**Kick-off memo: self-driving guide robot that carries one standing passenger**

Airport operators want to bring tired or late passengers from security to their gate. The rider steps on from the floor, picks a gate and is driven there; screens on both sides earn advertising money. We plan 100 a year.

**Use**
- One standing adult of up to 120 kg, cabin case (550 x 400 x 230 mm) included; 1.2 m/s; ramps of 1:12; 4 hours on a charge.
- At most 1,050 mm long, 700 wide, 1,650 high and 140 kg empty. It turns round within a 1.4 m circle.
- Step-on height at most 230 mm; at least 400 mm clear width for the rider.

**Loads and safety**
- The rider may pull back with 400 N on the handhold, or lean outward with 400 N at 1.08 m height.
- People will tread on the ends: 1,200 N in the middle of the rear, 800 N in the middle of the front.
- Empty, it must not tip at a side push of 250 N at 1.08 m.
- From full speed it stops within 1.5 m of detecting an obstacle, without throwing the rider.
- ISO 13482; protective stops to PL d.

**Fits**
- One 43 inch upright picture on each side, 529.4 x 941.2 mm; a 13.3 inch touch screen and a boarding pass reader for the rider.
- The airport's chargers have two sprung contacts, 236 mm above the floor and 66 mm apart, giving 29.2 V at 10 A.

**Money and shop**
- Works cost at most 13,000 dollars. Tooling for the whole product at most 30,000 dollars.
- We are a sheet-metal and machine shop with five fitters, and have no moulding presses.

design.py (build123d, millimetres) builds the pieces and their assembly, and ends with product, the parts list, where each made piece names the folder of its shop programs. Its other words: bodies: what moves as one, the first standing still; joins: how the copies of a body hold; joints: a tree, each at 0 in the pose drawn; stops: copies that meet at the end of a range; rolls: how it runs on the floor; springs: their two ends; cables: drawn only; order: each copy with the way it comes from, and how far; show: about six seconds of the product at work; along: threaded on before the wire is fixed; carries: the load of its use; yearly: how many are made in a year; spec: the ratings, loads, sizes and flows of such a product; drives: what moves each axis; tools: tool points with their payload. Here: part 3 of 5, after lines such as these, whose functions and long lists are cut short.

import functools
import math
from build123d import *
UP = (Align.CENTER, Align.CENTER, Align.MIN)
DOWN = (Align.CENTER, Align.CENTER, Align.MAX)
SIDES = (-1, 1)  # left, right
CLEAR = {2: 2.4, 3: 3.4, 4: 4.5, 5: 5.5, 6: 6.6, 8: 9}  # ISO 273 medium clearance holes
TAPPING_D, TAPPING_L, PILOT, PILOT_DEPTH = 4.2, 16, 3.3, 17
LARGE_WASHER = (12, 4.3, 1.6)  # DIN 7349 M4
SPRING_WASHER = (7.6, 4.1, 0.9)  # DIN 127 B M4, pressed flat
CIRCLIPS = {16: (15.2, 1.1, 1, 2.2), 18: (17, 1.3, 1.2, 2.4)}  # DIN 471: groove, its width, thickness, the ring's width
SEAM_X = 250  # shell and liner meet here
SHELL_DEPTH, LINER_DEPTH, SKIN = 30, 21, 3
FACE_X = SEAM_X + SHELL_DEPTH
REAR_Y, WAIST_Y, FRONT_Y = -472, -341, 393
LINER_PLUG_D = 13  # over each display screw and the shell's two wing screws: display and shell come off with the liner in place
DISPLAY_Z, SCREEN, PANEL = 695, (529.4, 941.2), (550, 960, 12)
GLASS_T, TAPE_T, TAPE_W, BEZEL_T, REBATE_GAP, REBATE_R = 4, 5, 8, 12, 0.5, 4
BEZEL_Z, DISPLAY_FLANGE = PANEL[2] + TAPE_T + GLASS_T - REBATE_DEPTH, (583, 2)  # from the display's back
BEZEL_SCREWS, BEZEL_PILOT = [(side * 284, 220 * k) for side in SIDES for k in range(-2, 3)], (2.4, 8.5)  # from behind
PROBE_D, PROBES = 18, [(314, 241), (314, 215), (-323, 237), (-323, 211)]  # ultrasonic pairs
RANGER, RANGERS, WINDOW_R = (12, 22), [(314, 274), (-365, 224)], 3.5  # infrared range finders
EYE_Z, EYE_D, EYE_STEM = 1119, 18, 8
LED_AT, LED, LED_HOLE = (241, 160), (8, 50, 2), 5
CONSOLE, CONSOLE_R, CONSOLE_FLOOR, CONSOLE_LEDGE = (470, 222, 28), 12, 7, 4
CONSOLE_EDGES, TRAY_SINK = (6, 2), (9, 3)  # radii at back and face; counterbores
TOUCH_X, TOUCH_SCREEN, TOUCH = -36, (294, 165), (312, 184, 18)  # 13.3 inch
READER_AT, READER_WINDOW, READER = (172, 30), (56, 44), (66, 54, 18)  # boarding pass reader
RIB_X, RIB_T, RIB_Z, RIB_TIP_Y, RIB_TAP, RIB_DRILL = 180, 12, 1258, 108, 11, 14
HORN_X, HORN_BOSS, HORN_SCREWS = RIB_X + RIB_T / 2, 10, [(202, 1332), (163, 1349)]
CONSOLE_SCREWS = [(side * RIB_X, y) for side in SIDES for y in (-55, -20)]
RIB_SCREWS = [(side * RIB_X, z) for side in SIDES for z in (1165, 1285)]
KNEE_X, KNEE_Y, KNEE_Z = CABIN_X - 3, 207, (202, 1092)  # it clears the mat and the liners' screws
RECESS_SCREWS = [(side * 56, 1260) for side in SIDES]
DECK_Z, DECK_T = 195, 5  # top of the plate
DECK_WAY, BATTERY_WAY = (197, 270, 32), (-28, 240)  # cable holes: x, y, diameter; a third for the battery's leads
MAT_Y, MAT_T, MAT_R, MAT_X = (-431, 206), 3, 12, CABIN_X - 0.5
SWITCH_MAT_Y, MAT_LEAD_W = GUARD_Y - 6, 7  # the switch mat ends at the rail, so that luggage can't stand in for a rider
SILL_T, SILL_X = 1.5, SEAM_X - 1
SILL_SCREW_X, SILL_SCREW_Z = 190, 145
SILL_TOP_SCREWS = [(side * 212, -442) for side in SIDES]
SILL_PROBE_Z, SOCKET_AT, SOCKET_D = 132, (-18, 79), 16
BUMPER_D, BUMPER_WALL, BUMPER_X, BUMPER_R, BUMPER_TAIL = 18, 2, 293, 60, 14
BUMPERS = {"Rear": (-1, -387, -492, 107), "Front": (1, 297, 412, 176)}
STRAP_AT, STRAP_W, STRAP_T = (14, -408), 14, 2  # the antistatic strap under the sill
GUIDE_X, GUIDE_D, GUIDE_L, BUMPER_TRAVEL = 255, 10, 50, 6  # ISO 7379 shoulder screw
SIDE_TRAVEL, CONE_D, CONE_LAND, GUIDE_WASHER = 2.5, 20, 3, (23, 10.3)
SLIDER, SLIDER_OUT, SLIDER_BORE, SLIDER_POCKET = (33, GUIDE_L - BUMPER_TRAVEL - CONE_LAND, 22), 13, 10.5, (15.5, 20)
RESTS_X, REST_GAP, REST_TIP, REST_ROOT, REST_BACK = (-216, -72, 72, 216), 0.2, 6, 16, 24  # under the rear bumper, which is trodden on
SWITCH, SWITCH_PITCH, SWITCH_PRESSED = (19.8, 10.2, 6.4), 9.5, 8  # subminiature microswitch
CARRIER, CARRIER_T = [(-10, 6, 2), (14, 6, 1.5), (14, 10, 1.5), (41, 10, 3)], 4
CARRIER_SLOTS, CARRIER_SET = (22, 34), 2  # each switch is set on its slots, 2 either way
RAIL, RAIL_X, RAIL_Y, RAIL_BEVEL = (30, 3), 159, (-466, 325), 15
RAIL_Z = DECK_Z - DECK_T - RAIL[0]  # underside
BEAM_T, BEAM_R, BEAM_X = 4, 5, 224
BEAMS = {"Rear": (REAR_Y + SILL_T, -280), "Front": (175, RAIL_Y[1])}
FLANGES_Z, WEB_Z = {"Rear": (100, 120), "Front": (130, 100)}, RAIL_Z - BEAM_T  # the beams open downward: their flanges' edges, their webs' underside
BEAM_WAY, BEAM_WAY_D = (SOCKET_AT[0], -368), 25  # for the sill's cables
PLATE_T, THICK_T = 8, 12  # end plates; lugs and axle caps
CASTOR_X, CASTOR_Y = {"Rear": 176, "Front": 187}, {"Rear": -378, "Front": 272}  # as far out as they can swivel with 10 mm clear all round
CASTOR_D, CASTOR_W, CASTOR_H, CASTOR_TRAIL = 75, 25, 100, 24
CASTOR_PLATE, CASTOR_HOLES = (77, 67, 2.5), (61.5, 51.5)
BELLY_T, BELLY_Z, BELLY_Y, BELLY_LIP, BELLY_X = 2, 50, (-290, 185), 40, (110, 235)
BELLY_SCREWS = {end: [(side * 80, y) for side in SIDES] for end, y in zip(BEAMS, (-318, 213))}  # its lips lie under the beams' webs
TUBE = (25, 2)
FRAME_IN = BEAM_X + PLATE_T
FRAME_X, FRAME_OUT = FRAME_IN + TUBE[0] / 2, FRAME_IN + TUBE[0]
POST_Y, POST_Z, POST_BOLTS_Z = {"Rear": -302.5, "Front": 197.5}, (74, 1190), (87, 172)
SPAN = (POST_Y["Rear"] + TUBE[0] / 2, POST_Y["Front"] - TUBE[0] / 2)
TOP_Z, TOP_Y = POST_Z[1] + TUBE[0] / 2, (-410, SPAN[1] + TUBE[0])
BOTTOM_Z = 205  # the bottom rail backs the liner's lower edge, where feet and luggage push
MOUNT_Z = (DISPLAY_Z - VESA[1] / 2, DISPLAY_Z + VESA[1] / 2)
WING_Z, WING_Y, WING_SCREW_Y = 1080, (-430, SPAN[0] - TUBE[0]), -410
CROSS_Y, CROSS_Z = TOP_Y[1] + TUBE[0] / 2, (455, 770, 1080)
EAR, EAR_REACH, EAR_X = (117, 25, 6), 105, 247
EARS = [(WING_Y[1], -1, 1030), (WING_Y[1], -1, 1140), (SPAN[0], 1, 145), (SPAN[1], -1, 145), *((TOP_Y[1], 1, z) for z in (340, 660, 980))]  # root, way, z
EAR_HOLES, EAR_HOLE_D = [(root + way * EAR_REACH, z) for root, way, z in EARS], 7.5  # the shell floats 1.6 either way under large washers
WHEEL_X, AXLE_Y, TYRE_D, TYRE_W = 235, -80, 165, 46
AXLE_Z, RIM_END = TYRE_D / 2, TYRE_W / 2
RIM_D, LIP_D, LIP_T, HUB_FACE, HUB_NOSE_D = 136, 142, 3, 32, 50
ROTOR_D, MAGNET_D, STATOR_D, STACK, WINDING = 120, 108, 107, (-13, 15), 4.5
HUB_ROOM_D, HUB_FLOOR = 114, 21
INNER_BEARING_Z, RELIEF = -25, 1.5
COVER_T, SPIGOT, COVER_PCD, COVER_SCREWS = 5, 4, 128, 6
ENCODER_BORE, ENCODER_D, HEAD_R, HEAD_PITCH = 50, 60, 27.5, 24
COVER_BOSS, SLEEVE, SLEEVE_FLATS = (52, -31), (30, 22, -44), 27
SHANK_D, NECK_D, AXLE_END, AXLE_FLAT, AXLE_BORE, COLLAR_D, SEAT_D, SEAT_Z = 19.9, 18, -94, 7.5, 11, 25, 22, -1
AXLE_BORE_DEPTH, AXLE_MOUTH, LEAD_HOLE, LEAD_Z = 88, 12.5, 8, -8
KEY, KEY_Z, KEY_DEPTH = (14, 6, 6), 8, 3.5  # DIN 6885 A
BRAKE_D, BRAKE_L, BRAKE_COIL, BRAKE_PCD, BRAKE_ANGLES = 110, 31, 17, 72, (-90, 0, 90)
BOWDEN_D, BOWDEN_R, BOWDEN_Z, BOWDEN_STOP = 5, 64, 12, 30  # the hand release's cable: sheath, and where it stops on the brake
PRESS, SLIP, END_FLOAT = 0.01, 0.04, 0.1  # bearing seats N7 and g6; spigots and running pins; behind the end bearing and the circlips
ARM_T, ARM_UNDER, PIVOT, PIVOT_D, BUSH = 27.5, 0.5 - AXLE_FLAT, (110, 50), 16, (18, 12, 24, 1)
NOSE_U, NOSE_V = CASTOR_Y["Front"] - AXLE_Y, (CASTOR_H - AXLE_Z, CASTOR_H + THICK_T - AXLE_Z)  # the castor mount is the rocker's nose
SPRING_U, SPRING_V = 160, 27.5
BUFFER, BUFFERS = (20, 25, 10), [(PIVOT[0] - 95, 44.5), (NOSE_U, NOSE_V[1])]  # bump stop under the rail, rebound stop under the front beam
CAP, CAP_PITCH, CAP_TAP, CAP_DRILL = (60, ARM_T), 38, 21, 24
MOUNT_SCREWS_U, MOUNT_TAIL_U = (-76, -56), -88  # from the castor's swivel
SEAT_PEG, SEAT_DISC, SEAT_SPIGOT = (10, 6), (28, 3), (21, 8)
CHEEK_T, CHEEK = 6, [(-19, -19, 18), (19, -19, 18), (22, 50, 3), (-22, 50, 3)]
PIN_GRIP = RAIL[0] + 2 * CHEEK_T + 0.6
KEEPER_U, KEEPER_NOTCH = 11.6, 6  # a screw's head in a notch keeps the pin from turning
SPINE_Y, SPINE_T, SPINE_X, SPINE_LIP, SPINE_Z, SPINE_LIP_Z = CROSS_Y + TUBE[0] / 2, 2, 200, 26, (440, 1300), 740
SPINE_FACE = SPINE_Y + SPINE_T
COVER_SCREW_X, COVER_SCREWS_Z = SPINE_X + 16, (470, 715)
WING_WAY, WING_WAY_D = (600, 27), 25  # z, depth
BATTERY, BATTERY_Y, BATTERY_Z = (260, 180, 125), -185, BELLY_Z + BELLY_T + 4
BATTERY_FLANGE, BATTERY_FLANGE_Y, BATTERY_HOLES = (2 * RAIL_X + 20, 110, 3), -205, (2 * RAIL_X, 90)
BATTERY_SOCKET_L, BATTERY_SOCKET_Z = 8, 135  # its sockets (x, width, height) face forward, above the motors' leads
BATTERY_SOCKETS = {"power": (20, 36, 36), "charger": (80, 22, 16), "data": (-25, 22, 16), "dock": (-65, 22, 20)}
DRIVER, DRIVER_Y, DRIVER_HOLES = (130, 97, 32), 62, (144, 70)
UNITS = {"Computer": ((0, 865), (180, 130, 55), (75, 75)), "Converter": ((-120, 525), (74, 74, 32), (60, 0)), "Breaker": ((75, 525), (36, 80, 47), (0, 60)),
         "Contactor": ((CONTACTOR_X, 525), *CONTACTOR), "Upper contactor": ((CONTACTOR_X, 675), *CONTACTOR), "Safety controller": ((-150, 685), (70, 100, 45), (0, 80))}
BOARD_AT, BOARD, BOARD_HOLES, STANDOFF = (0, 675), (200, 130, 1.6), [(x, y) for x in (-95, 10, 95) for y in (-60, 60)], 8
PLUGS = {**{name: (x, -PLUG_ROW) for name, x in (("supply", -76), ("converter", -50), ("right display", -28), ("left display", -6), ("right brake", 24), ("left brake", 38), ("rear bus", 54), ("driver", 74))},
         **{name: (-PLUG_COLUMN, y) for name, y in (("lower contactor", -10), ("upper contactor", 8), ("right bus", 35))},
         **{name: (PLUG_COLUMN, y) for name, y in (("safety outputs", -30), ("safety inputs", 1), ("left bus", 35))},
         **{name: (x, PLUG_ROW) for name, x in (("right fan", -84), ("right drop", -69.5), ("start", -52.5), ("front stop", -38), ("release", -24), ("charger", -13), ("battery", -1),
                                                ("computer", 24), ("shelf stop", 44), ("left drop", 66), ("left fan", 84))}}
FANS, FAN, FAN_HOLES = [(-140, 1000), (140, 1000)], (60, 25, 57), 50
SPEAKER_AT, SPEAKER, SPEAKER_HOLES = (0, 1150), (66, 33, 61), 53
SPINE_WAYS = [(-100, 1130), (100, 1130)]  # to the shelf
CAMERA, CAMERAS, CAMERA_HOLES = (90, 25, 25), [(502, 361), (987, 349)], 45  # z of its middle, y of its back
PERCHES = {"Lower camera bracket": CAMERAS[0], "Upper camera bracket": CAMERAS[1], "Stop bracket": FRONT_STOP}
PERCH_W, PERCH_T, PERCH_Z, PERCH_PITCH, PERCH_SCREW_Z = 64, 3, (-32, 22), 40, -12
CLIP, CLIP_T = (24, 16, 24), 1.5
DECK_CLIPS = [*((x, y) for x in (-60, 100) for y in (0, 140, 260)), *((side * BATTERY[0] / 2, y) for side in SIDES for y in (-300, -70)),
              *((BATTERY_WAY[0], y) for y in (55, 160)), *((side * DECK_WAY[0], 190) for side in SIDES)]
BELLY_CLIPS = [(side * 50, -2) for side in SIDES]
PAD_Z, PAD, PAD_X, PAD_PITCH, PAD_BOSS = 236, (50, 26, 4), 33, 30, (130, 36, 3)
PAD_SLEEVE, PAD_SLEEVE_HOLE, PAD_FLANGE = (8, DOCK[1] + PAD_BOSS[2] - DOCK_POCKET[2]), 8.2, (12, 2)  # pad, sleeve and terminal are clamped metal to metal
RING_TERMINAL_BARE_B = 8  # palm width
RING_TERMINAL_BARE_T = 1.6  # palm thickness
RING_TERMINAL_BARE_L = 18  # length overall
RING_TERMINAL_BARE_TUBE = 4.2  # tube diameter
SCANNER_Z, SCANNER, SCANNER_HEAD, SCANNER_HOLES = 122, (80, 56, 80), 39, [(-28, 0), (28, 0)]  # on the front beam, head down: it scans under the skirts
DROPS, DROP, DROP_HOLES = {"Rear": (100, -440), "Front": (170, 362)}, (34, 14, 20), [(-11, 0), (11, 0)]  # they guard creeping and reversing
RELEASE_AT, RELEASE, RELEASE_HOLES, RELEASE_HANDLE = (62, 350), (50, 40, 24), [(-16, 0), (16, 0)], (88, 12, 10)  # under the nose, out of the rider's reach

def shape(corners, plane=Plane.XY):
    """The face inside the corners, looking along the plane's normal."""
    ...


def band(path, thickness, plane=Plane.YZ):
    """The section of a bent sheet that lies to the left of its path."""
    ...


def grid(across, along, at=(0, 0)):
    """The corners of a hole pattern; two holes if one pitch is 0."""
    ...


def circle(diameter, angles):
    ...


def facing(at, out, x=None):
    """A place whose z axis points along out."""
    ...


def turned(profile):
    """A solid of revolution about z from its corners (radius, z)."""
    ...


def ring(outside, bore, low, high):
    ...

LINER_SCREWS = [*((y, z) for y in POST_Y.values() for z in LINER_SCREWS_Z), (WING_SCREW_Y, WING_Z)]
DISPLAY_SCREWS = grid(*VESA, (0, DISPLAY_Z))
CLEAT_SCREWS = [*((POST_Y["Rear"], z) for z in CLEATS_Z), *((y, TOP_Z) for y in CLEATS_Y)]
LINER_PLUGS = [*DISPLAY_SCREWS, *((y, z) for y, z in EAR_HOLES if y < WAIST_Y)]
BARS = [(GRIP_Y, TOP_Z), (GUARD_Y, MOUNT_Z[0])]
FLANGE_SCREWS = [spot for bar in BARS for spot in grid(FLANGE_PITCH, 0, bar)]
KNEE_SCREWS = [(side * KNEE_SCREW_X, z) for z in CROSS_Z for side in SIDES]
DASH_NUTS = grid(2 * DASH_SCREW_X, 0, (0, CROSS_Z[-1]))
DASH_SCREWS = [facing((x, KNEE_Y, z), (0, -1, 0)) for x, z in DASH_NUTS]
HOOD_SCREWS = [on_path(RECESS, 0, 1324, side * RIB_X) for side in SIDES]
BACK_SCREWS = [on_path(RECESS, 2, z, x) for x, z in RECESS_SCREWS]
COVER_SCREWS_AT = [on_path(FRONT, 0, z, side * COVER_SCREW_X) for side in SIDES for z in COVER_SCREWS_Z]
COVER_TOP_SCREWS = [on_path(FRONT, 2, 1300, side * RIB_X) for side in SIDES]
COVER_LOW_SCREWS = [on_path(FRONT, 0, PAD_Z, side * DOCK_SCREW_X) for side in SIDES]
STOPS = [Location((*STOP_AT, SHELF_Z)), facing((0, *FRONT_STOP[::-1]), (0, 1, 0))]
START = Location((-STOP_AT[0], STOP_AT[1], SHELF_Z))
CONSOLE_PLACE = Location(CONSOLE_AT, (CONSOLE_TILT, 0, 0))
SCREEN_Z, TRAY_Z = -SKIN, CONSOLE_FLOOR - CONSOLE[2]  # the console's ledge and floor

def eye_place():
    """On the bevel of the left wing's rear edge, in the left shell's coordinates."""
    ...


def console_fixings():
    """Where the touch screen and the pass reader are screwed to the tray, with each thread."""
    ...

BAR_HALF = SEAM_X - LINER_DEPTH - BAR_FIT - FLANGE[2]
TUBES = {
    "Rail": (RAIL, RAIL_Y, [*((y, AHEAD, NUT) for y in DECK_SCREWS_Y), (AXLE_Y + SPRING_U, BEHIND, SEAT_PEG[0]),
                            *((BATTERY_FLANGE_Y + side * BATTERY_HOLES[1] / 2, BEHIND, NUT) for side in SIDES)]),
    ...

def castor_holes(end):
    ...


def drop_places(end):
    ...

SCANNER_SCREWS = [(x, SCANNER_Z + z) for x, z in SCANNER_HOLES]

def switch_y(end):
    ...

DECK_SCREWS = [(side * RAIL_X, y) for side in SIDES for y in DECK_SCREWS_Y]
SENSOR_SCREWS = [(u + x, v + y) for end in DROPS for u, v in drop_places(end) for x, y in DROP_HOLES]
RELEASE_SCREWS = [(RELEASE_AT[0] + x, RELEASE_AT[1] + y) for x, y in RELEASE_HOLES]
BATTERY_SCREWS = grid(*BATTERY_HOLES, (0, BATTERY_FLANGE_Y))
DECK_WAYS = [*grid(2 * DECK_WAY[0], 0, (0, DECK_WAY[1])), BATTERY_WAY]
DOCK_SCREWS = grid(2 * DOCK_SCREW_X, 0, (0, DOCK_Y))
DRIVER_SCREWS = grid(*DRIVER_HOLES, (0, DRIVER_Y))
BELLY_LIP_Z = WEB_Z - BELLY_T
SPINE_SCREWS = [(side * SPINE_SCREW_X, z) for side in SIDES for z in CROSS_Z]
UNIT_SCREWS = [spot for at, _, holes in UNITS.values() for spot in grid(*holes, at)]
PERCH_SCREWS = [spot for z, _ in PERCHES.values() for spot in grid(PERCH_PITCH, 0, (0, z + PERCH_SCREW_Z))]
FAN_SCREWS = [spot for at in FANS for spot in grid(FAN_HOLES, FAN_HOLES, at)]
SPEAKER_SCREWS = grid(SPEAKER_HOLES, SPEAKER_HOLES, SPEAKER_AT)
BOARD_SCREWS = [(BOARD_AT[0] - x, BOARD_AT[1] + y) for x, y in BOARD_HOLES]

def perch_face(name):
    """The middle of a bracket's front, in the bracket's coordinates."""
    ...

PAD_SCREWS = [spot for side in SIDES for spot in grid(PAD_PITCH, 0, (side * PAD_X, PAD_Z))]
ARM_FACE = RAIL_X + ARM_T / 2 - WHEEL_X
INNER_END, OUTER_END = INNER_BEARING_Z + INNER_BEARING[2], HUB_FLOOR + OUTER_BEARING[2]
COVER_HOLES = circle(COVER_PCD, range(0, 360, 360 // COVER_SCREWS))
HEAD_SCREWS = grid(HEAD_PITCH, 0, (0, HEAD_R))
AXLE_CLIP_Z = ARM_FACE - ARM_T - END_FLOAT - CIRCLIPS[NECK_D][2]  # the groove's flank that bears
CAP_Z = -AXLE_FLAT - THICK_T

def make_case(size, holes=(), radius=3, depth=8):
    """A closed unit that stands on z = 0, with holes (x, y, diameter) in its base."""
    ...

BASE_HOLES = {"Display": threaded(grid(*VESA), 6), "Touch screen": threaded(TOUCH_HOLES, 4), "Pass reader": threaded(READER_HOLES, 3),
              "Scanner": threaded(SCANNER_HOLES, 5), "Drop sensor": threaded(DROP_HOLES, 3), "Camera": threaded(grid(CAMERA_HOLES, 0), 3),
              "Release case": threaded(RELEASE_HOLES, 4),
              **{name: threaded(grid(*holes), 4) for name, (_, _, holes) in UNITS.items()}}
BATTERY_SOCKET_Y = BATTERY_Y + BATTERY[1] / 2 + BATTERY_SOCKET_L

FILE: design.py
def make_glass_tape():
    with BuildPart() as tape:
        with BuildSketch():
            RectangleRounded(*PANEL[:2], 3)
            Rectangle(PANEL[0] - 2 * TAPE_W, PANEL[1] - 2 * TAPE_W, mode=Mode.SUBTRACT)
        extrude(amount=TAPE_T)
    return tape.part


def make_release_handle():
    """It swings down, across the robot and 35 mm behind the pressed bumper, draws both cables and latches past centre; the case's switch then holds the drives off."""
    reach, wide, thick = RELEASE_HANDLE
    with BuildPart() as handle:
        with BuildSketch(Plane.XZ.offset(RELEASE[1] / 2)):
            with Locations((0, RELEASE[2] / 2)):
                Circle(wide - 2)
                with Locations((reach / 2, 0)):
                    SlotOverall(reach, wide)
        extrude(amount=thick)
    return handle.part


def make_scanner():
    """Its back lies on z = 0, and its optics hang below its case."""
    case = make_case(SCANNER, BASE_HOLES["Scanner"], 6, 10)
    with BuildPart() as scanner:
        add(case)
        with Locations(facing((0, -SCANNER[1] / 2, SCANNER[2] / 2), (0, -1, 0))):
            Cone(SCANNER[0] / 2 - 7, SCANNER[0] / 2 - 12, SCANNER_HEAD, align=UP)
    return scanner.part


def make_camera():
    with BuildPart() as camera:
        with BuildSketch():
            SlotOverall(*CAMERA[:2])
        extrude(amount=CAMERA[2])
        with Locations((0, 0, CAMERA[2])), GridLocations(25, 0, 3, 1):  # lenses
            Cylinder(5, 2, mode=Mode.SUBTRACT)
        with GridLocations(CAMERA_HOLES, 0, 2, 1):  # M3 in its back
            Cylinder(3 / 2, 4, align=UP, mode=Mode.SUBTRACT)
    return camera.part


def make_fan():
    side, depth, duct = FAN
    with BuildPart() as fan:
        with BuildSketch():
            RectangleRounded(side, side, 4)
            Circle(duct / 2, mode=Mode.SUBTRACT)
            with GridLocations(FAN_HOLES, FAN_HOLES, 2, 2):
                Circle(PILOT / 2, mode=Mode.SUBTRACT)
        extrude(amount=depth)
        with PolarLocations(duct / 4, 3):
            Box(duct / 2 + 1, 3, 3, align=UP)
        Cylinder(15, depth - 2, align=UP)
        with Locations(*(Rot(0, 0, 360 * k / 7) * Pos(20, 0, depth / 2 + 1) * Rot(40, 0, 0) for k in range(7))):
            Box(13, 18, 1)
    return fan.part


def make_speaker():
    side, depth, cut = SPEAKER
    back = turned([(0, 12), (cut / 2 - 4, 0), (cut / 2, 0), (cut / 2, 3), (18, 19), (22.5, 19), (22.5, depth), (0, depth)])
    with BuildPart() as speaker:
        with BuildSketch():
            RectangleRounded(side, side, 6)
            Circle(cut / 2 - 2, mode=Mode.SUBTRACT)
            with GridLocations(SPEAKER_HOLES, SPEAKER_HOLES, 2, 2):
                Circle(3.6 / 2, mode=Mode.SUBTRACT)
        extrude(amount=2)
        add(back)
    return speaker.part


def make_probe(sheet):
    """A snap-in ultrasonic probe; the panel's face is z = 0."""
    r = PROBE_D / 2
    return turned([(0, -16), (r - 1, -16), (r - 0.1, -9), (r + 0.4, -sheet - 0.1), (r - 0.1, -sheet - 0.1), (r - 0.1, 0), (r + 1.2, 0), (r + 0.8, 1), (0, 1)])


def make_ranger():
    """A snap-in range finder."""
    with BuildPart() as ranger:
        for grow, low, high in ((1, 0, 1), (-0.1, -14, 0), (0.4, -SKIN - 1.1, -SKIN - 0.1)):
            with BuildSketch(Plane.XY.offset(low)):
                RectangleRounded(RANGER[0] + 2 * grow, RANGER[1] + 2 * grow, WINDOW_R + grow)
            extrude(amount=high - low)
    return ranger.part


def make_eye():
    stem, r = EYE_STEM / 2 - 0.05, EYE_D / 2
    return turned([(0, -9), (stem, -9), (stem, 0), (r, 0), (r, 1.5), (r - 1.5, 4), (r - 4.5, 5.5), (0, 6)])


def make_panel_fitting(d, collar, height, depth):
    """The start button and the charging socket: a threaded barrel behind a collar."""
    return turned([(0, -depth), (d / 2, -depth), (d / 2, 0), (collar / 2, 0), (collar / 2 - 1, height), (d / 2 - 2, height), (d / 2 - 2, 0.5), (0, 0.5)])


def make_stop_body():
    return turned([(0, -13), (11, -13), (11, 0), (14.75, 0), (14.75, 10), (13.5, 11), (9.2, 11), (9.2, 5), (0, 5)])


def make_stop_head():
    return turned([(0, 10), (9, 10), (9, 20), (14, 20), (15, 21.5), (15, 30), (13.5, 35), (10, 38), (5, 39), (0, 39)])


def make_stop_contacts():
    with BuildPart() as contacts:
        with Locations((0, 0, -13)):
            Box(29.5, 29.5, 6, align=DOWN)
        with Locations((0, 0, -19)), GridLocations(10, 0, 2, 1):
            Box(9.7, 38, 28, align=DOWN)
    return contacts.part


def make_grommet(hole, sheet):
    r = hole / 2
    return turned([(r - 3, -sheet - 2), (r, -sheet - 2), (r + 1.5, -sheet - 0.5), (r + 1.5, -sheet), (r, -sheet), (r, 0), (r + 3, 0), (r + 3, 2), (r - 3, 2)])


def make_axle_grommet():
    r = LEAD_HOLE / 2
    return turned([(r - 0.7, -7), (r + 0.15, -6), (r + 0.15, 0), (r + 0.8, 0), (r + 0.8, 1), (r - 0.7, 1)])


def make_liner_plug():
    """A snap-in hole plug; the liner's face is z = 0."""
    r = LINER_PLUG_D / 2
    return turned([(r - 1.1, 0), (r - 1.1, -9.5), (r - 0.5, -9.5), (r + 0.35, -SKIN - 0.8), (r - 0.05, -SKIN), (r - 0.05, 0), (r + 1.75, 0), (r + 1.75, 1.2), (0, 1.5), (0, 0)])


def make_cable_clip():
    """A self-adhesive saddle; the cables run along y."""
    with BuildPart() as clip:
        with BuildSketch():
            RectangleRounded(CLIP[0], CLIP[1], 2)
        extrude(amount=CLIP_T)
        with BuildSketch(Plane.XZ):
            with Locations((0, CLIP[2] / 2)):
                RectangleRounded(CLIP[0], CLIP[2], 3)
                RectangleRounded(CLIP[0] - 2 * CLIP_T, CLIP[2] - 2 * CLIP_T, 3 - CLIP_T, mode=Mode.SUBTRACT)
        extrude(amount=2.5, both=True)
    return clip.part


def make_guide_screw():
    body = turned([(0, -13), (3.4, -13), (4, -12.4), (4, -2.8), (3.1, -2.8), (3.1, 0), (GUIDE_D / 2, 0), (GUIDE_D / 2, GUIDE_L), (8, GUIDE_L), (8, GUIDE_L + 7), (0, GUIDE_L + 7)])
    with BuildPart() as screw:
        add(body)
        with BuildSketch(Plane.XY.offset(GUIDE_L + 7)):
            RegularPolygon(5 / 2, 6, major_radius=False)
        extrude(amount=-4.2, mode=Mode.SUBTRACT)
    return screw.part


def make_bumper_switch():
    """Drawn with its plunger 0.8 in: the slider holds it there, and lets it go when the bumper is struck."""
    with BuildPart() as switch:
        with Locations((0, -2.9)):
            Box(*SWITCH, align=(Align.CENTER, Align.MIN, Align.MIN))
            with Locations(*((x, 0, SWITCH[2] / 2) for x in (-8, 0.8, 8))):
                Box(0.5, 6.4, 3.2, align=(Align.CENTER, Align.MAX, Align.CENTER))
        with Locations(facing((-2.5, SWITCH_PRESSED, SWITCH[2] / 2), (0, 1, 0))):
            Cylinder(1, 2, align=DOWN)
        with GridLocations(SWITCH_PITCH, 0, 2, 1):
            Hole(2.35 / 2)
    return switch.part


def make_castor_plate():
    race = turned([(0, -2.5), (18, -2.5), (23, -6.5), (5, -6.5), (5, -14.2), (7.4, -14.2), (4.8, -16.6), (0, -16.6)])
    with BuildPart() as plate:
        with BuildSketch():
            RectangleRounded(*CASTOR_PLATE[:2], 6)
            with GridLocations(*CASTOR_HOLES, 2, 2):
                Circle(8.2 / 2, mode=Mode.SUBTRACT)
        extrude(amount=-CASTOR_PLATE[2])
        add(race)
    return plate.part


CASTOR_AXLE = (-CASTOR_TRAIL, 0, CASTOR_D / 2 - CASTOR_H)


def make_castor_fork():
    crown, race = -11.5, turned([(5.1, -11.5), (25, -11.5), (23, -7), (5.1, -7)])
    with BuildPart() as fork:
        with BuildSketch(Plane.XZ):
            with Locations((CASTOR_AXLE[0], CASTOR_AXLE[2])):
                Circle(10.4)
            with Locations((0, crown - 4.5)):
                Rectangle(50, 9)
            make_hull()
        extrude(amount=18.5, both=True)
        with Locations((0, 0, crown - 2.5)):
            Box(2 * CASTOR_D, 32, CASTOR_H, align=DOWN, mode=Mode.SUBTRACT)
        Cylinder(5.1, 30, align=DOWN, mode=Mode.SUBTRACT)
        add(race)
        with Locations(Location(CASTOR_AXLE, (90, 0, 0))):
            Cylinder(4, 37)
    return fork.part


def make_castor_wheel():
    """Its tread is crowned, so that it swivels on a point."""
    r, half = CASTOR_D / 2, CASTOR_W / 2
    side = [(4.1, 15.8, 0), (9, 15.8, 0), (9, 5, 0), (24, 5, 0), (24, half, 0), (r, half, half - 0.5)]
    with BuildPart() as wheel:
        revolve(shape([*side, *((radius, -z, corner) for radius, z, corner in side[::-1])], Plane.XZ), Axis.Z)
    return wheel.part


def make_earth_strap():
    """Hangs from its screw and trails on the floor."""
    floor = STRAP_T + 0.5 - WEB_Z
    with BuildPart() as strap:
        extrude(band([(9, 0, 0), (-16, 0, 8), (-16, floor, 30), (-56, floor, 0)], STRAP_T), STRAP_W / 2, both=True)
        Cylinder(CLEAR[4] / 2, 4 * STRAP_T, mode=Mode.SUBTRACT)
    return strap.part


def make_tyre():
    """Solid rubber, 6.5 inch, with four grooves round its tread; it is stretched 3% on the rim."""
    r = TYRE_D / 2
    grooves = [corner for z in (13, 5) for corner in ((r, z + 1), (r - 2.5, z + 0.7), (r - 2.5, z - 0.7), (r, z - 1))]
    half = [(RIM_D / 2 / 1.03, RIM_END), (r - 7, RIM_END), (r - 3, RIM_END - 1.5), (r - 0.7, RIM_END - 4.5), *grooves]
    return turned([*half, *((radius, -z) for radius, z in half[::-1])])


def make_stator():
    """27 slots on a cast carrier, keyed to the axle."""
    body = turned([(SEAT_D / 2, SEAT_Z), (35, SEAT_Z), (35, STACK[0]), (STATOR_D / 2, STACK[0]), (STATOR_D / 2, STACK[1]), (35, STACK[1]),
                   (35, SEAT_Z + 7), (18, SEAT_Z + 7), (18, 17), (SEAT_D / 2, 17)])
    with BuildPart() as stator:
        add(body)
        with PolarLocations(STATOR_D / 2, 27):  # slot openings
            Box(4, 2, TYRE_W, mode=Mode.SUBTRACT)
        Box(SEAT_D / 2 + 2.8, KEY[1], TYRE_W, align=(Align.MIN, Align.CENTER, Align.CENTER), mode=Mode.SUBTRACT)
        with Locations(*HEAD_SCREWS):
            Hole(3 / 2)
    return stator.part


def make_windings():
    """The coil ends on one face of the stack."""
    with BuildPart() as coils:
        Cylinder(39, 1.5, align=UP)
        with PolarLocations(44, 27):
            Box(13, 7, WINDING, align=UP)
        Cylinder(36, 2 * WINDING, align=UP, mode=Mode.SUBTRACT)
    return coils.part


def make_magnet_ring():
    """30 magnets in a steel ring."""
    body = ring(ROTOR_D - SLIP, MAGNET_D, *STACK)
    with BuildPart() as rotor:
        add(body)
        with PolarLocations(MAGNET_D / 2, 30):
            Box(5, 1.2, TYRE_W, mode=Mode.SUBTRACT)
    return rotor.part


def make_encoder_head():
    """It reads the ring's face across half a millimetre."""
    with BuildPart() as head:
        with Locations((0, HEAD_R, SEAT_Z)):
            Box(HEAD_PITCH + 6, 7, 3, align=DOWN)
            Box(14, 10, SEAT_Z - INNER_END - 0.5, align=DOWN)
        with Locations(*HEAD_SCREWS):
            Hole(CLEAR[3] / 2)
    return head.part


BRAKE_BORE = SLEEVE[0] + 4


def make_brake_body():
    """Coil housing, three spacers, the end flange and a cable stop on each side of the hand release; z = 0 lies on the arm."""
    coil, flange = ring(BRAKE_D, BRAKE_BORE, 0, BRAKE_COIL), ring(BRAKE_D, COVER_BOSS[0] + 4, BRAKE_L - 4, BRAKE_L)
    with BuildPart() as body:
        add(coil)
        with PolarLocations(BRAKE_D / 2 - 5, 3, 60):
            Cylinder(4, BRAKE_L, align=UP)
        add(flange)
        with Locations(*((BOWDEN_R + 6, side * (BOWDEN_STOP - 2), BOWDEN_Z) for side in SIDES)):
            Box(BRAKE_D / 4, 4, 8, align=(Align.MAX, Align.CENTER, Align.CENTER))
        with Locations((BOWDEN_R, 0, BOWDEN_Z)):
            Cylinder(1, BRAKE_D, rotation=(90, 0, 0), mode=Mode.SUBTRACT)
        with Locations(*circle(BRAKE_PCD, BRAKE_ANGLES)):
            Cylinder(5 / 2, 10, align=UP, mode=Mode.SUBTRACT)
    return body.part


def make_brake_lever():
    """The hand release: pulled either way, it lifts the armature on ball ramps."""
    with BuildPart() as lever:
        with Locations((BOWDEN_R + 6, 0, BOWDEN_Z)):
            Box(BRAKE_D / 4, 6, 8, align=(Align.MAX, Align.CENTER, Align.CENTER))
        Cylinder(BRAKE_D / 2, BRAKE_L, align=UP, mode=Mode.SUBTRACT)
    return lever.part


def make_brake_plate():
    """The armature, which springs press on the disc when the coil is off."""
    body = ring(BRAKE_D, BRAKE_BORE + 6, BRAKE_COIL + 0.2, BRAKE_COIL + 4.2)
    with BuildPart() as plate:
        add(body)
        with PolarLocations(BRAKE_D / 2 - 3, 3, 60):
            Box(12.2, 8.2, 2 * BRAKE_L, mode=Mode.SUBTRACT)
    return plate.part


def make_brake_disc():
    """Friction disc on a hub with two flats."""
    low, high = BRAKE_COIL + 4.25, BRAKE_L - 4.05
    body = turned([(0, BRAKE_COIL + 1.5), (18, BRAKE_COIL + 1.5), (18, low), (BRAKE_D / 2 - 10, low), (BRAKE_D / 2 - 10, high), (18, high), (18, BRAKE_L - 2), (0, BRAKE_L - 2)])
    with BuildPart() as disc:
        add(body)
        with BuildSketch():
            Circle(SLEEVE[0] / 2 + 0.05)
            Rectangle(BRAKE_D, SLEEVE_FLATS + 0.1, mode=Mode.INTERSECT)
        extrude(amount=BRAKE_L, mode=Mode.SUBTRACT)
    return disc.part


def make_key():
    with BuildPart() as key:
        with BuildSketch():
            SlotOverall(*KEY[:2])
        extrude(amount=KEY[2])
    return key.part


def make_bush():
    outside, length, flange, wall = BUSH
    return turned([(PIVOT_D / 2, wall - length), (outside / 2 - 0.2, wall - length), (outside / 2, wall + 0.6 - length), (outside / 2, 0), (flange / 2, 0), (flange / 2, wall), (PIVOT_D / 2, wall)])


def make_buffer():
    d, height, stud = BUFFER
    return turned([(0, -stud), (3, -stud), (3, 0), (d / 2, 0), (d / 2, height), (0, height)])


def make_circlip(shaft):
    groove, _, thick, wide = CIRCLIPS[shaft]
    with BuildPart() as clip:
        with BuildSketch():
            with Locations((0, 0.2 * wide)):
                Circle(groove / 2 + 0.8 * wide)
            with Locations((0, -groove / 2 - wide / 2)):  # lugs
                Rectangle(4.6 * wide, 2 * wide)
            Circle(groove / 2, mode=Mode.SUBTRACT)
            Rectangle(1.5 * wide, shaft, align=(Align.CENTER, Align.MAX), mode=Mode.SUBTRACT)
        extrude(amount=thick)
    return clip.part


def make_inner_ring(bearing):
    bore, _, width, shoulder, _ = bearing
    return ring(shoulder, bore, 0, width)


def make_outer_ring(bearing):
    """With its balls and seals."""
    _, outside, width, inner, shoulder = bearing
    r = inner / 2 + 0.05
    return turned([(shoulder / 2, 0), (outside / 2, 0), (outside / 2, width), (shoulder / 2, width), (shoulder / 2, width - 0.3), (r, width - 0.3), (r, 0.3), (shoulder / 2, 0.3)])


# ================================================================ where each copy stands
def wall(side, x=SEAM_X, y=0, z=0):
    """On a side of the robot; x is the robot's y, y its z."""
    return facing((side * x, y, z), (1, 0, 0))


def outward(x, spots, way=1):
    """On both sides, at each (y, z), looking outward; with way -1, inward."""
    return [facing((side * x, y, z), (side * way, 0, 0)) for side in SIDES for y, z in spots]


def level(z, spots, way=1):
    return [facing((x, y, z), (0, 0, way)) for x, y in spots]


def upright(y, spots, way=1):
    """At each (x, z), looking forward; with way -1, to the rear."""
    return [facing((x, y, z), (0, way, 0), (-way, 0, 0)) for x, z in spots]


def on(places, *steps):
    return [place * step for place in places for step in steps]


def lengthwise(z):
    return [facing((side * FRAME_X, 0, z), (0, 1, 0), (-side, 0, 0)) for side in SIDES]


def plates(x, thickness, y=0, z=0):
    """Flat pieces on both sides, from x outward."""
    return [wall(side, x + thickness * (side < 0), y, z) for side in SIDES]


FLIP = Rot(180, 0, 0)
PIVOT_Y, PIVOT_Z = AXLE_Y + PIVOT[0], AXLE_Z + PIVOT[1]
HUBS = [facing((side * WHEEL_X, AXLE_Y, AXLE_Z), (side, 0, 0), (0, 0, 1)) for side in SIDES]
ARMS = [wall(side, RAIL_X, AXLE_Y, AXLE_Z) for side in SIDES]
CASTORS = [Location((side * CASTOR_X[end], y, CASTOR_H), (0, 0, 90)) for end, y in CASTOR_Y.items() for side in SIDES]
MOUNTS = [facing((side * CASTOR_X["Front"], CASTOR_Y["Front"], CASTOR_H + THICK_T * (side < 0)), (0, 0, side), (side, 0, 0)) for side in SIDES]  # the left one is turned over
DISPLAYS = outward(FRAME_OUT, [(0, DISPLAY_Z)])
CORNERS = [(side, end, *BUMPERS[end]) for end in BUMPERS for side in SIDES]
GUIDES = [facing((side * GUIDE_X, y - way * (SLIDER[1] / 2 + BUMPER_TRAVEL), z), (0, way, 0), (side, 0, 0)) for side, _, way, y, _, z in CORNERS]
CARRIERS = [facing((side * FRAME_IN, switch_y(end), z), (side, 0, 0), (0, 0, -way)) for side, end, way, _, _, z in CORNERS]
SWITCHES = [facing((side * (FRAME_IN + CARRIER_T), switch_y(end), z), (side, 0, 0), (0, 0, way * side)) for side, end, way, _, _, z in CORNERS]
CAMERA_PLACES = [Pos(0, 0, z) * perch_face(name) for name, (z, _) in zip(PERCHES, CAMERAS)]
SOCKET = upright(REAR_Y, [SOCKET_AT], -1)
COVER_NUTS = [(side * COVER_SCREW_X, z) for side in SIDES for z in COVER_SCREWS_Z]
CROSS_BOLTS = [(side * FRAME_X, z) for side in SIDES for z in CROSS_Z]
POST_BOLTS = outward(FRAME_OUT, [(y, z) for y in POST_Y.values() for z in POST_BOLTS_Z])
CASTOR_SCREWS = castor_holes("Rear") + castor_holes("Front")
UNDER_DECK = DECK_Z - DECK_T
TERMINAL_Y, TERMINAL_X = FRONT_Y - PAD_SLEEVE[1] - PAD_FLANGE[1], PAD_X + PAD_PITCH / 2  # each pad's lead is on its outer screw
PAD_WASHERS = [facing((x, TERMINAL_Y - RING_TERMINAL_BARE_T * (abs(x) == TERMINAL_X), z), (0, -1, 0)) for x, z in PAD_SCREWS]
BRAKE_PARTS, RELEASE_PARTS = ("Brake body", "Brake plate", "Brake disc", "Brake lever"), ("Release case", "Release handle")

PLACES = {
    # base frame
    "Rear beam": [Location()], "Front beam": [Location()],
    "Rail": [facing((side * RAIL_X, 0, RAIL_Z + RAIL[0] / 2), (0, 1, 0), (-1, 0, 0)) for side in SIDES],
    "Rear end plate": plates(BEAM_X, PLATE_T), "Front end plate": plates(BEAM_X, PLATE_T),
    "Cheek": [*plates(RAIL_X + RAIL[0] / 2, CHEEK_T, PIVOT_Y, PIVOT_Z), *plates(RAIL_X - RAIL[0] / 2 - CHEEK_T, CHEEK_T, PIVOT_Y, PIVOT_Z)],
    "Lug": on(GUIDES, FLIP), "Bumper rest": [wall(1, x - PLATE_T / 2) for x in RESTS_X], "Nose rest": [wall(1, -PLATE_T / 2)], "Beam grommet": level(RAIL_Z, [BEAM_WAY]),
    "Castor stool": level(0, grid(2 * CASTOR_X["Rear"], 0, (0, CASTOR_Y["Rear"]))),
    "Castor plate": CASTORS, "Castor fork": CASTORS, "Castor wheel": on(CASTORS, Location(CASTOR_AXLE, (90, 0, 0))),
    "Castor screw": level(CASTOR_H - CASTOR_PLATE[2], CASTOR_SCREWS, -1), "Castor nut": level(CASTOR_H + BEAM_T, castor_holes("Rear")),
    "Deck": [Pos(0, 0, UNDER_DECK)], "Deck screw": level(DECK_Z, DECK_SCREWS), "Rail nut": level(UNDER_DECK, DECK_SCREWS),
    "Deck grommet": level(DECK_Z, DECK_WAYS),
    "Switch mat": [Pos(0, 0, DECK_Z)], "Underlay": [Pos(0, 0, DECK_Z)], "Mat": [Pos(0, 0, DECK_Z + MAT_T)],
    "Belly plate": [Location()], "Belly screw": level(BELLY_LIP_Z, BELLY_SCREWS["Rear"] + BELLY_SCREWS["Front"], -1),
    "Earth strap": level(WEB_Z, [STRAP_AT]), "Strap screw": level(WEB_Z - STRAP_T, [STRAP_AT], -1),
    # hub motors
    **dict.fromkeys(("Axle", "Stator", "Encoder head", "Hub", "Hub cover", "Magnet ring", "Encoder ring", "Tyre"), HUBS),
    "Key": on(HUBS, Plane((SEAT_D / 2 - KEY_DEPTH, 0, KEY_Z), (0, 0, 1), (1, 0, 0)).location),
    "Axle grommet": on(HUBS, facing((COLLAR_D / 2, 0, LEAD_Z), (1, 0, 0))),
    "Windings": on(HUBS, Pos(0, 0, STACK[1]), Pos(0, 0, STACK[0]) * FLIP),
    "Encoder screw": on(HUBS, *level(SEAT_Z - 3, HEAD_SCREWS, -1)),
    **dict.fromkeys(("Main bearing inner", "Main bearing outer"), on(HUBS, Pos(0, 0, INNER_BEARING_Z))),
    **dict.fromkeys(("End bearing inner", "End bearing outer"), on(HUBS, Pos(0, 0, HUB_FLOOR + END_FLOAT))),
    "Hub screw": on(HUBS, *level(-RIM_END - COVER_T, COVER_HOLES, -1)),
    **dict.fromkeys(BRAKE_PARTS, on(HUBS, Pos(0, 0, ARM_FACE))), "Axle circlip": on(HUBS, Pos(0, 0, AXLE_CLIP_Z) * Rot(0, 0, -90)),
    "Brake screw": on(HUBS, *level(ARM_FACE - ARM_T, circle(BRAKE_PCD, BRAKE_ANGLES), -1)),
    # suspension
    "Arm": ARMS,
    "Bush": on(ARMS, Pos(*PIVOT, ARM_T / 2), Pos(*PIVOT, -ARM_T / 2) * FLIP),
    "Castor mount": MOUNTS, "Mount screw": on(ARMS, *(facing((NOSE_U + u, NOSE_V[1], 0), (0, 1, 0)) for u in MOUNT_SCREWS_U)),
    "Axle cap": on(ARMS, facing((0, -AXLE_FLAT, 0), (0, -1, 0))),
    "Cap screw": on(ARMS, *(facing((side * CAP_PITCH / 2, CAP_Z, 0), (0, -1, 0)) for side in SIDES)),
    "Buffer": on(ARMS, *(facing((u, v, 0), (0, 1, 0)) for u, v in BUFFERS)),
    "Lower spring seat": level(AXLE_Z + SPRING_V, grid(2 * RAIL_X, 0, (0, AXLE_Y + SPRING_U))),
    "Upper spring seat": level(RAIL_Z, grid(2 * RAIL_X, 0, (0, AXLE_Y + SPRING_U)), -1),
    "Suspension spring": level(AXLE_Z + SPRING_V + SEAT_DISC[1], grid(2 * RAIL_X, 0, (0, AXLE_Y + SPRING_U))),
    "Pivot pin": outward(RAIL_X - RAIL[0] / 2 - CHEEK_T, [(PIVOT_Y, PIVOT_Z)]),
    "Keeper screw": outward(RAIL_X - RAIL[0] / 2 - CHEEK_T, [(PIVOT_Y + KEEPER_U, PIVOT_Z)], -1),
    "Circlip": outward(RAIL_X - RAIL[0] / 2 - CHEEK_T + PIN_GRIP + 0.05, [(PIVOT_Y, PIVOT_Z)]),
    # wall frames and front column
    **{f"{end} post": [Location((side * FRAME_X, y, 0), (0, 0, 90 + 90 * side)) for side in SIDES] for end, y in POST_Y.items()},

    "Top rail": lengthwise(TOP_Z), "Bottom rail": lengthwise(BOTTOM_Z), "Lower mount": lengthwise(MOUNT_Z[0]), "Upper mount": lengthwise(MOUNT_Z[1]), "Wing tube": lengthwise(WING_Z),
    "Ear": [facing((side * EAR_X, root, z), (side, 0, 0), (0, way, 0)) for side in SIDES for root, way, z in EARS],
    "Post bolt": POST_BOLTS, "Post sleeve": [*POST_BOLTS, *upright(SPAN[1], CROSS_BOLTS, -1)], "Cross sleeve": upright(SPINE_Y, CROSS_BOLTS),
    "Wall nut": outward(FRAME_IN, LINER_SCREWS + FLANGE_SCREWS, -1), "Spine nut": upright(SPINE_Y, SPINE_SCREWS), "Knee nut": upright(TOP_Y[1], KNEE_SCREWS + DASH_NUTS, -1),
    "Cross tube": [facing((0, CROSS_Y, z), (1, 0, 0), (0, 0, -1)) for z in CROSS_Z],
    "Cross bolt": upright(SPINE_Y, CROSS_BOLTS), "Cross nut": upright(SPAN[1], CROSS_BOLTS, -1),
    "Spine": [facing((0, SPINE_Y, 0), (0, 1, 0), (0, 0, 1))], "Spine screw": upright(SPINE_FACE, SPINE_SCREWS),
    "Spine grommet": [*outward(SPINE_X, [(SPINE_Y + WING_WAY[1], WING_WAY[0])]), *upright(SPINE_FACE, SPINE_WAYS)],
    "Cover nut": upright(FRONT_Y - SKIN - SPINE_T, COVER_NUTS, -1),
    # electrics
    "Battery": [Pos(0, BATTERY_Y, BATTERY_Z)], "Battery screw": level(RAIL_Z - BATTERY_FLANGE[2], BATTERY_SCREWS, -1), "Battery nut": level(RAIL_Z, BATTERY_SCREWS, -1),
    "Servo driver": [Pos(0, DRIVER_Y, BELLY_Z + BELLY_T)], "Driver screw": level(BELLY_Z + BELLY_T + 3, DRIVER_SCREWS), "Driver nut": level(BELLY_Z, DRIVER_SCREWS, -1),
    **{name: upright(SPINE_FACE, [at]) for name, (at, _, _) in UNITS.items()},
    "Unit screw": upright(SPINE_Y, UNIT_SCREWS + PERCH_SCREWS, -1),
    "Standoff": upright(SPINE_Y, BOARD_SCREWS), "Power board": upright(SPINE_Y + STANDOFF, [BOARD_AT]),
    "Board screw": upright(SPINE_Y + STANDOFF + BOARD[2], BOARD_SCREWS),
    "Fan": upright(SPINE_FACE, FANS), "Fan screw": upright(SPINE_Y, FAN_SCREWS, -1),
    "Speaker": upright(SPINE_FACE, [SPEAKER_AT]), "Speaker screw": upright(SPINE_FACE + 2, SPEAKER_SCREWS), "Speaker nut": upright(SPINE_Y, SPEAKER_SCREWS, -1),
    **{name: [Pos(0, 0, z)] for name, (z, _) in PERCHES.items()}, "Bracket nut": upright(SPINE_FACE + PERCH_T, PERCH_SCREWS),
    "Camera": CAMERA_PLACES, "Camera screw": on(CAMERA_PLACES, *level(-PERCH_T, grid(CAMERA_HOLES, 0), -1)),
    "Deck clip": level(UNDER_DECK, DECK_CLIPS, -1), "Belly clip": level(BELLY_Z + BELLY_T, BELLY_CLIPS),
    "Scanner": upright(BEAMS["Front"][1], [(0, SCANNER_Z)]), "Scanner screw": upright(BEAMS["Front"][1] - BEAM_T, SCANNER_SCREWS, -1),
    "Drop sensor": level(UNDER_DECK, drop_places("Front") + drop_places("Rear"), -1), "Sensor screw": level(DECK_Z, SENSOR_SCREWS),
    **dict.fromkeys(RELEASE_PARTS, level(UNDER_DECK, [RELEASE_AT], -1)), "Release screw": level(DECK_Z, RELEASE_SCREWS),
    "Dock block": [Location()], "Dock screw": level(UNDER_DECK, DOCK_SCREWS, -1),
    "Charging pad": upright(FRONT_Y, grid(2 * PAD_X, 0, (0, PAD_Z))), "Pad screw": upright(FRONT_Y + PAD[2], PAD_SCREWS),
    "Pad sleeve": upright(FRONT_Y, PAD_SCREWS, -1), "Pad terminal": on(upright(TERMINAL_Y, grid(2 * TERMINAL_X, 0, (0, PAD_Z)), -1), Rot(0, 0, 90)),
    "Pad washer": PAD_WASHERS, "Pad nut": on(PAD_WASHERS, Pos(0, 0, SPRING_WASHER[2])),
    "Display": DISPLAYS, "Display screw": outward(FRAME_OUT - TUBE[1], DISPLAY_SCREWS, -1),
    "Glass tape": on(DISPLAYS, Pos(0, 0, PANEL[2])), "Display glass": on(DISPLAYS, Pos(0, 0, PANEL[2] + TAPE_T)),
    "Display bezel": on(DISPLAYS, Pos(0, 0, BEZEL_Z)), "Bezel screw": on(DISPLAYS, *level(BEZEL_Z - DISPLAY_FLANGE[1], BEZEL_SCREWS, -1)),
    # skin
    **{f"{hand} {name}": [wall(side)] for hand, side in zip(("Left", "Right"), SIDES) for name in ("shell", "liner", "tail lens", "flash")},
    "Shell block": outward(EAR_X + EAR[2], EAR_HOLES), "Shell washer": outward(EAR_X, EAR_HOLES, -1), "Shell screw": outward(EAR_X - LARGE_WASHER[2], EAR_HOLES, -1),
    "Shell cleat": [facing((side * FRAME_OUT, y, z), (side, 0, 0), (0, 0, 1) if z == TOP_Z else (0, -1, 0)) for side in SIDES for y, z in CLEAT_SCREWS],
    "Cleat screw": outward(SEAM_X - LINER_DEPTH, CLEAT_SCREWS, -1),
    "Liner screw": outward(SEAM_X - LINER_DEPTH, LINER_SCREWS, -1), "Liner plug": outward(SEAM_X - LINER_DEPTH, LINER_PLUGS, -1),
    "Probe": outward(FACE_X, PROBES), "Range finder": outward(FACE_X, RANGERS), "Wing eye": [wall(-1) * eye_place()],
    "Tail lamp": upright(REAR_Y, grid(2 * LED_AT[0], 0, (0, LED_AT[1])), -1),
    "Sill": [Location()], "Nosing": [Location()], "Sill probe": upright(REAR_Y, [(0, SILL_PROBE_Z)], -1), "Socket": SOCKET, "Socket nut": on(SOCKET, Pos(0, 0, -SILL_T) * FLIP),
    "Sill screw": [*level(DECK_Z + SILL_T, SILL_TOP_SCREWS), *upright(REAR_Y, grid(2 * SILL_SCREW_X, 0, (0, SILL_SCREW_Z)), -1)],
    "Front cover": [Location()], "Cover screw": COVER_SCREWS_AT + COVER_TOP_SCREWS, "Cover tapping screw": COVER_LOW_SCREWS,
    "Knee panel": [facing((0, KNEE_Y + SKIN, 0), (0, -1, 0))], "Knee screw": upright(KNEE_Y, KNEE_SCREWS, -1),
    "Recess": [Location()], "Dash screw": DASH_SCREWS, "Hood screw": HOOD_SCREWS, "Recess screw": BACK_SCREWS, "Recess standoff": upright(SPINE_FACE, RECESS_SCREWS, -1),
    **dict.fromkeys(("Stop body", "Stop head", "Stop contacts"), STOPS), "Stop nut": on(STOPS, Pos(0, 0, -SKIN) * FLIP),
    "Start button": [START], "Start nut": [START * Pos(0, 0, -SKIN) * FLIP],
    "Grip": [facing((0, *BARS[0]), (1, 0, 0))], "Luggage rail": [facing((0, *BARS[1]), (1, 0, 0))],
    "Bar flange": outward(BAR_HALF, BARS), "Flange screw": outward(BAR_HALF, FLANGE_SCREWS, -1),
    # console
    "Console rib": plates(HORN_X - RIB_T, RIB_T), "Rib screw": upright(SPINE_Y, RIB_SCREWS, -1),
    "Left horn": [Location()], "Right horn": [Location()], "Horn screw": outward(HORN_X - RIB_T, HORN_SCREWS, -1),
    "Console tray": [CONSOLE_PLACE], "Tray screw": on([CONSOLE_PLACE], *level(TRAY_Z - TRAY_SINK[1], CONSOLE_SCREWS)),
    "Touch screen": [CONSOLE_PLACE * Pos(TOUCH_X, 0, SCREEN_Z - TOUCH[2])], "Pass reader": [CONSOLE_PLACE * Pos(*READER_AT, SCREEN_Z - READER[2])],
    **{name: on([CONSOLE_PLACE], *level(-CONSOLE[2], [(x, y) for x, y, d in console_fixings() if d == thread], -1)) for name, thread in (("Touch screw", 4), ("Reader screw", 3))},
    "Console bezel": [CONSOLE_PLACE * Pos(0, 0, SCREEN_Z)],
    # bumpers
    **{f"{end} bumper": [Location((0, y, z), (0, 0, 90 - 90 * way))] for end, (way, y, _, z) in BUMPERS.items()},
    "Bumper slider": [facing((side * GUIDE_X, y, z), (0, 0, side * way), (side, 0, 0)) for side, _, way, y, _, z in CORNERS],
    "Switch carrier": CARRIERS, "Carrier screw": on(CARRIERS, *level(CARRIER_T, [(u, 0) for u in CARRIER_SLOTS])),
    "Guide screw": GUIDES, "Guide cone": on(GUIDES[::2], Pos(0, 0, GUIDE_L - CONE_LAND)), "Guide washer": on(GUIDES[1::2], Pos(0, 0, GUIDE_L - CONE_LAND)),
    "Bumper spring": GUIDES, "Bumper switch": SWITCHES, "Switch screw": on(SWITCHES, *level(SWITCH[2], grid(SWITCH_PITCH, 0))),
    "Bumper screw": [facing((side * (BUMPER_X + BUMPER_D / 2), y, z), (side, 0, 0)) for side, _, _, y, _, z in CORNERS],
    "Tube plug": [facing((side * BUMPER_X, y - way * BUMPER_TAIL, z), (0, -way, 0)) for side, _, way, y, _, z in CORNERS],
}

# Screws that go into metal without a lock nut take a medium thread locker.
SCREWS = {
    "Castor screw": "ISO7380 M8x16", "Mount screw": "ISO4762 M8x30", "Scanner screw": "ISO7380 M5x12", "Release screw": "ISO10642 M4x12", "Bezel screw": "TAPPING 2.9x9.5",
    "Deck screw": "ISO10642 M5x20", "Belly screw": "ISO7380 M4x8", "Strap screw": "ISO7380 M4x8", "Encoder screw": "ISO4762 M3x8", "Hub screw": "ISO7380 M4x12",
    "Keeper screw": "ISO4762 M3x5", "Brake screw": "ISO4762 M5x35", "Cap screw": "ISO4762 M8x30", "Post bolt": "ISO7380 M8x35", "Cross bolt": "ISO4762 M8x65", "Spine screw": "ISO7380 M5x16",
    "Battery screw": "ISO7380 M5x20", "Driver screw": "ISO4762 M4x8", "Unit screw": "ISO7380 M4x8", "Board screw": "ISO7380 M3x6", "Speaker screw": "ISO7380 M3x8",
    "Camera screw": "ISO7380 M3x6", "Sensor screw": "ISO10642 M3x10", "Pad screw": "ISO10642 M4x30", "Display screw": "ISO4762 M6x10", "Liner screw": "ISO7380 M5x16",
    "Sill screw": "ISO7380 M4x8", "Cover screw": "ISO7380 M4x10", "Knee screw": "ISO7380 M5x16", "Dash screw": "ISO7380 M5x16", "Flange screw": "ISO7380 M5x20",
    "Touch screw": "ISO7380 M4x12", "Reader screw": "ISO7380 M3x12", "Switch screw": "ISO4762 M2x10", "Carrier screw": "ISO7380 M4x10", "Bumper screw": "ISO7380 M5x30",
    **dict.fromkeys(("Fan screw", "Dock screw", "Cover tapping screw"), f"TAPPING {TAPPING_D}x{TAPPING_L}"),
    "Shell screw": f"TAPPING {TAPPING_D}x19", "Cleat screw": f"TAPPING {TAPPING_D}x45", "Horn screw": f"TAPPING {TAPPING_D}x25", "Hood screw": "ISO7380 M4x10", "Recess screw": "ISO7380 M4x10", "Rib screw": "ISO7380 M4x10", "Tray screw": "ISO7380 M4x12",
}


def every(*names, side=0, rear=None):
    """The names of the copies; only those of one side, or of one end."""
    return [f"{name}-{k + 1}" for name in names for k, place in enumerate(PLACES[name])
            if place.position.X * side >= 0 and rear in (None, place.position.Y < 0)]


def place_of(copy):
    name, _, number = copy.rpartition("-")
    return PLACES[name][int(number) - 1]


def joined(name, other, kind):
    """Each copy of the first piece with the nearest copy of the other."""
    return [[copy, min(every(other), key=lambda c: (place_of(c).position - place_of(copy).position).length), kind] for copy in every(name)]


def tube_round(copy):
    """The square tube in whose wall a rivet nut or a sleeve sits."""
    def inside(tube):
        (size, _), (start, end), _ = TUBES[tube.rpartition("-")[0]]
        at = (place_of(tube).inverse() * place_of(copy) * Pos(0, 0, -1)).position
        return max(abs(at.X), abs(at.Y)) < size / 2 and start < at.Z < end

    return next(filter(inside, every(*TUBES)))


def put(*names, way=(0, 0, 1), travel=60, via=(), only=None, **which):
    """Steps of the order: each copy comes from the way given in its own coordinates, and to there by the moves of via."""
    steps = {}
    for copy in every(*names, **which):
        place = place_of(copy)
        if only is None or only(place.position):
            steps.setdefault(tuple(round(v, 5) + 0 for v in (place * Pos(*way)).position - place.position), []).append(copy)
    if via:
        return [{"put": copies, "path": [[travel * v for v in direction], *via]} for direction, copies in steps.items()]
    return [{"put": copies, "from": list(direction), "travel": travel} for direction, copies in steps.items()]


def bring(copies, direction, travel):
    return [{"put": copies, "from": list(direction), "travel": travel}]


def first(*copies):
    return [{"put": list(copies)}]


def group(name, steps, direction=None, travel=0, path=None):
    """Built aside, then brought in as one."""
    return [{"group": name, "steps": steps}, {"put": ["@" + name], **({"path": path} if path else {"from": list(direction), "travel": travel})}]


# ================================================================ cables
def cable(d, colour, *points, body="frame", moving=0, bend=3.5):
    """A cable along straights with bends of so many diameters; its last points, so many as moving says, ride on the body."""
    points = [Vector(p) for p in points]
    ways = [(b - a).normalized() for a, b in zip(points, points[1:])]
    through = [(points[0], ways[0])]
    for corner, a, b in zip(points[1:], ways, ways[1:]):
        reach = bend * d * math.tan(math.radians(a.get_angle(b)) / 2)
        through += [(corner - a * reach, a), (corner + b * reach, b)]
    through.append((points[-1], ways[-1]))
    return {"d": d, "finish": f"{colour} rubber", "through": [[body if k >= len(through) - moving else "frame", [round(v, 2) for v in p], [round(v, 4) for v in way]]
                                                              for k, (p, way) in enumerate(through)]}


def pair(d, *points, colours=("red", "black"), **more):
    """Two leads side by side."""
    points, shift = [Vector(p) for p in points], Vector(1, 1, 1) * 0.38 * d
    first_way, last_way = (points[1] - points[0]).normalized(), (points[-1] - points[-2]).normalized()
    shifts = [shift - first_way * shift.dot(first_way), *[shift] * (len(points) - 2), shift - last_way * shift.dot(last_way)]
    return [cable(d, colour, *(p + s * side for p, s in zip(points, shifts)), **more) for side, colour in zip(SIDES, colours)]


def plug(name, rise=272, aside=0):
    """A cable's start on the power board, and the point above it where it turns."""
    x, z = BOARD_AT[0] - PLUGS[name][0] + aside, BOARD_AT[1] + PLUGS[name][1]
    return (x, SPINE_Y + STANDOFF + BOARD[2], z), (x, rise, z)


def jump(x, back, a, b, colour="grey"):
    """A short lead between the backs of two sensors in a shell."""
    return cable(2.5, colour, (x[0], *a), (back, *a), (back, *b), (x[1], *b))


def at_battery(name, aside=0, up=0):
    """A lead's start in a socket of the battery, and the point ahead of it where it turns."""
    x, z = BATTERY_SOCKETS[name][0] + aside, BATTERY_SOCKET_Z + up
    return (x, BATTERY_SOCKET_Y, z), (x, BATTERY_SOCKET_Y + 35, z)


def to_column(aside, top, up=0):
    """A battery lead's way forward under the deck, and up through it into the front column."""
    x, y, z = BATTERY_WAY[0] + aside, BATTERY_WAY[1] - up, DUCT_Z + up
    return (x, 35, z), (x, y, z), (x, y, top)


SAFETY_Z, OVER_ARM_Z = UNITS["Safety controller"][0][1] - UNITS["Safety controller"][1][1] / 2, 137
DRIVER_FRONT, DRIVER_REAR = DRIVER_Y + DRIVER[1] / 2, DRIVER_Y - DRIVER[1] / 2
WAY_X, WAY_Y, DUCT_Z, WING_WAY_Y = DECK_WAY[0], DECK_WAY[1], RAIL_Z + 12, SPINE_Y + WING_WAY[1]
PROBE_BACK, RANGER_BACK, SWITCH_X = FACE_X - 16, FACE_X - 14, FRAME_IN + CARRIER_T + SWITCH[2] / 2
HIGH_DUCT_Z, DROP_Z, RELEASE_Z, MAT_LEAD_X, MAT_LEAD_Z = DUCT_Z + 11, UNDER_DECK - 12, UNDER_DECK - 14, MAT_LEAD_W / 2 - MAT_X, DECK_Z + MAT_T / 2
REAR_DROP, FRONT_DROP = DROPS.values()
PAD_LEAD_Y, PAD_LEAD_Z = TERMINAL_Y - RING_TERMINAL_BARE_TUBE / 2, PAD_Z + RING_TERMINAL_BARE_L - RING_TERMINAL_BARE_B / 2
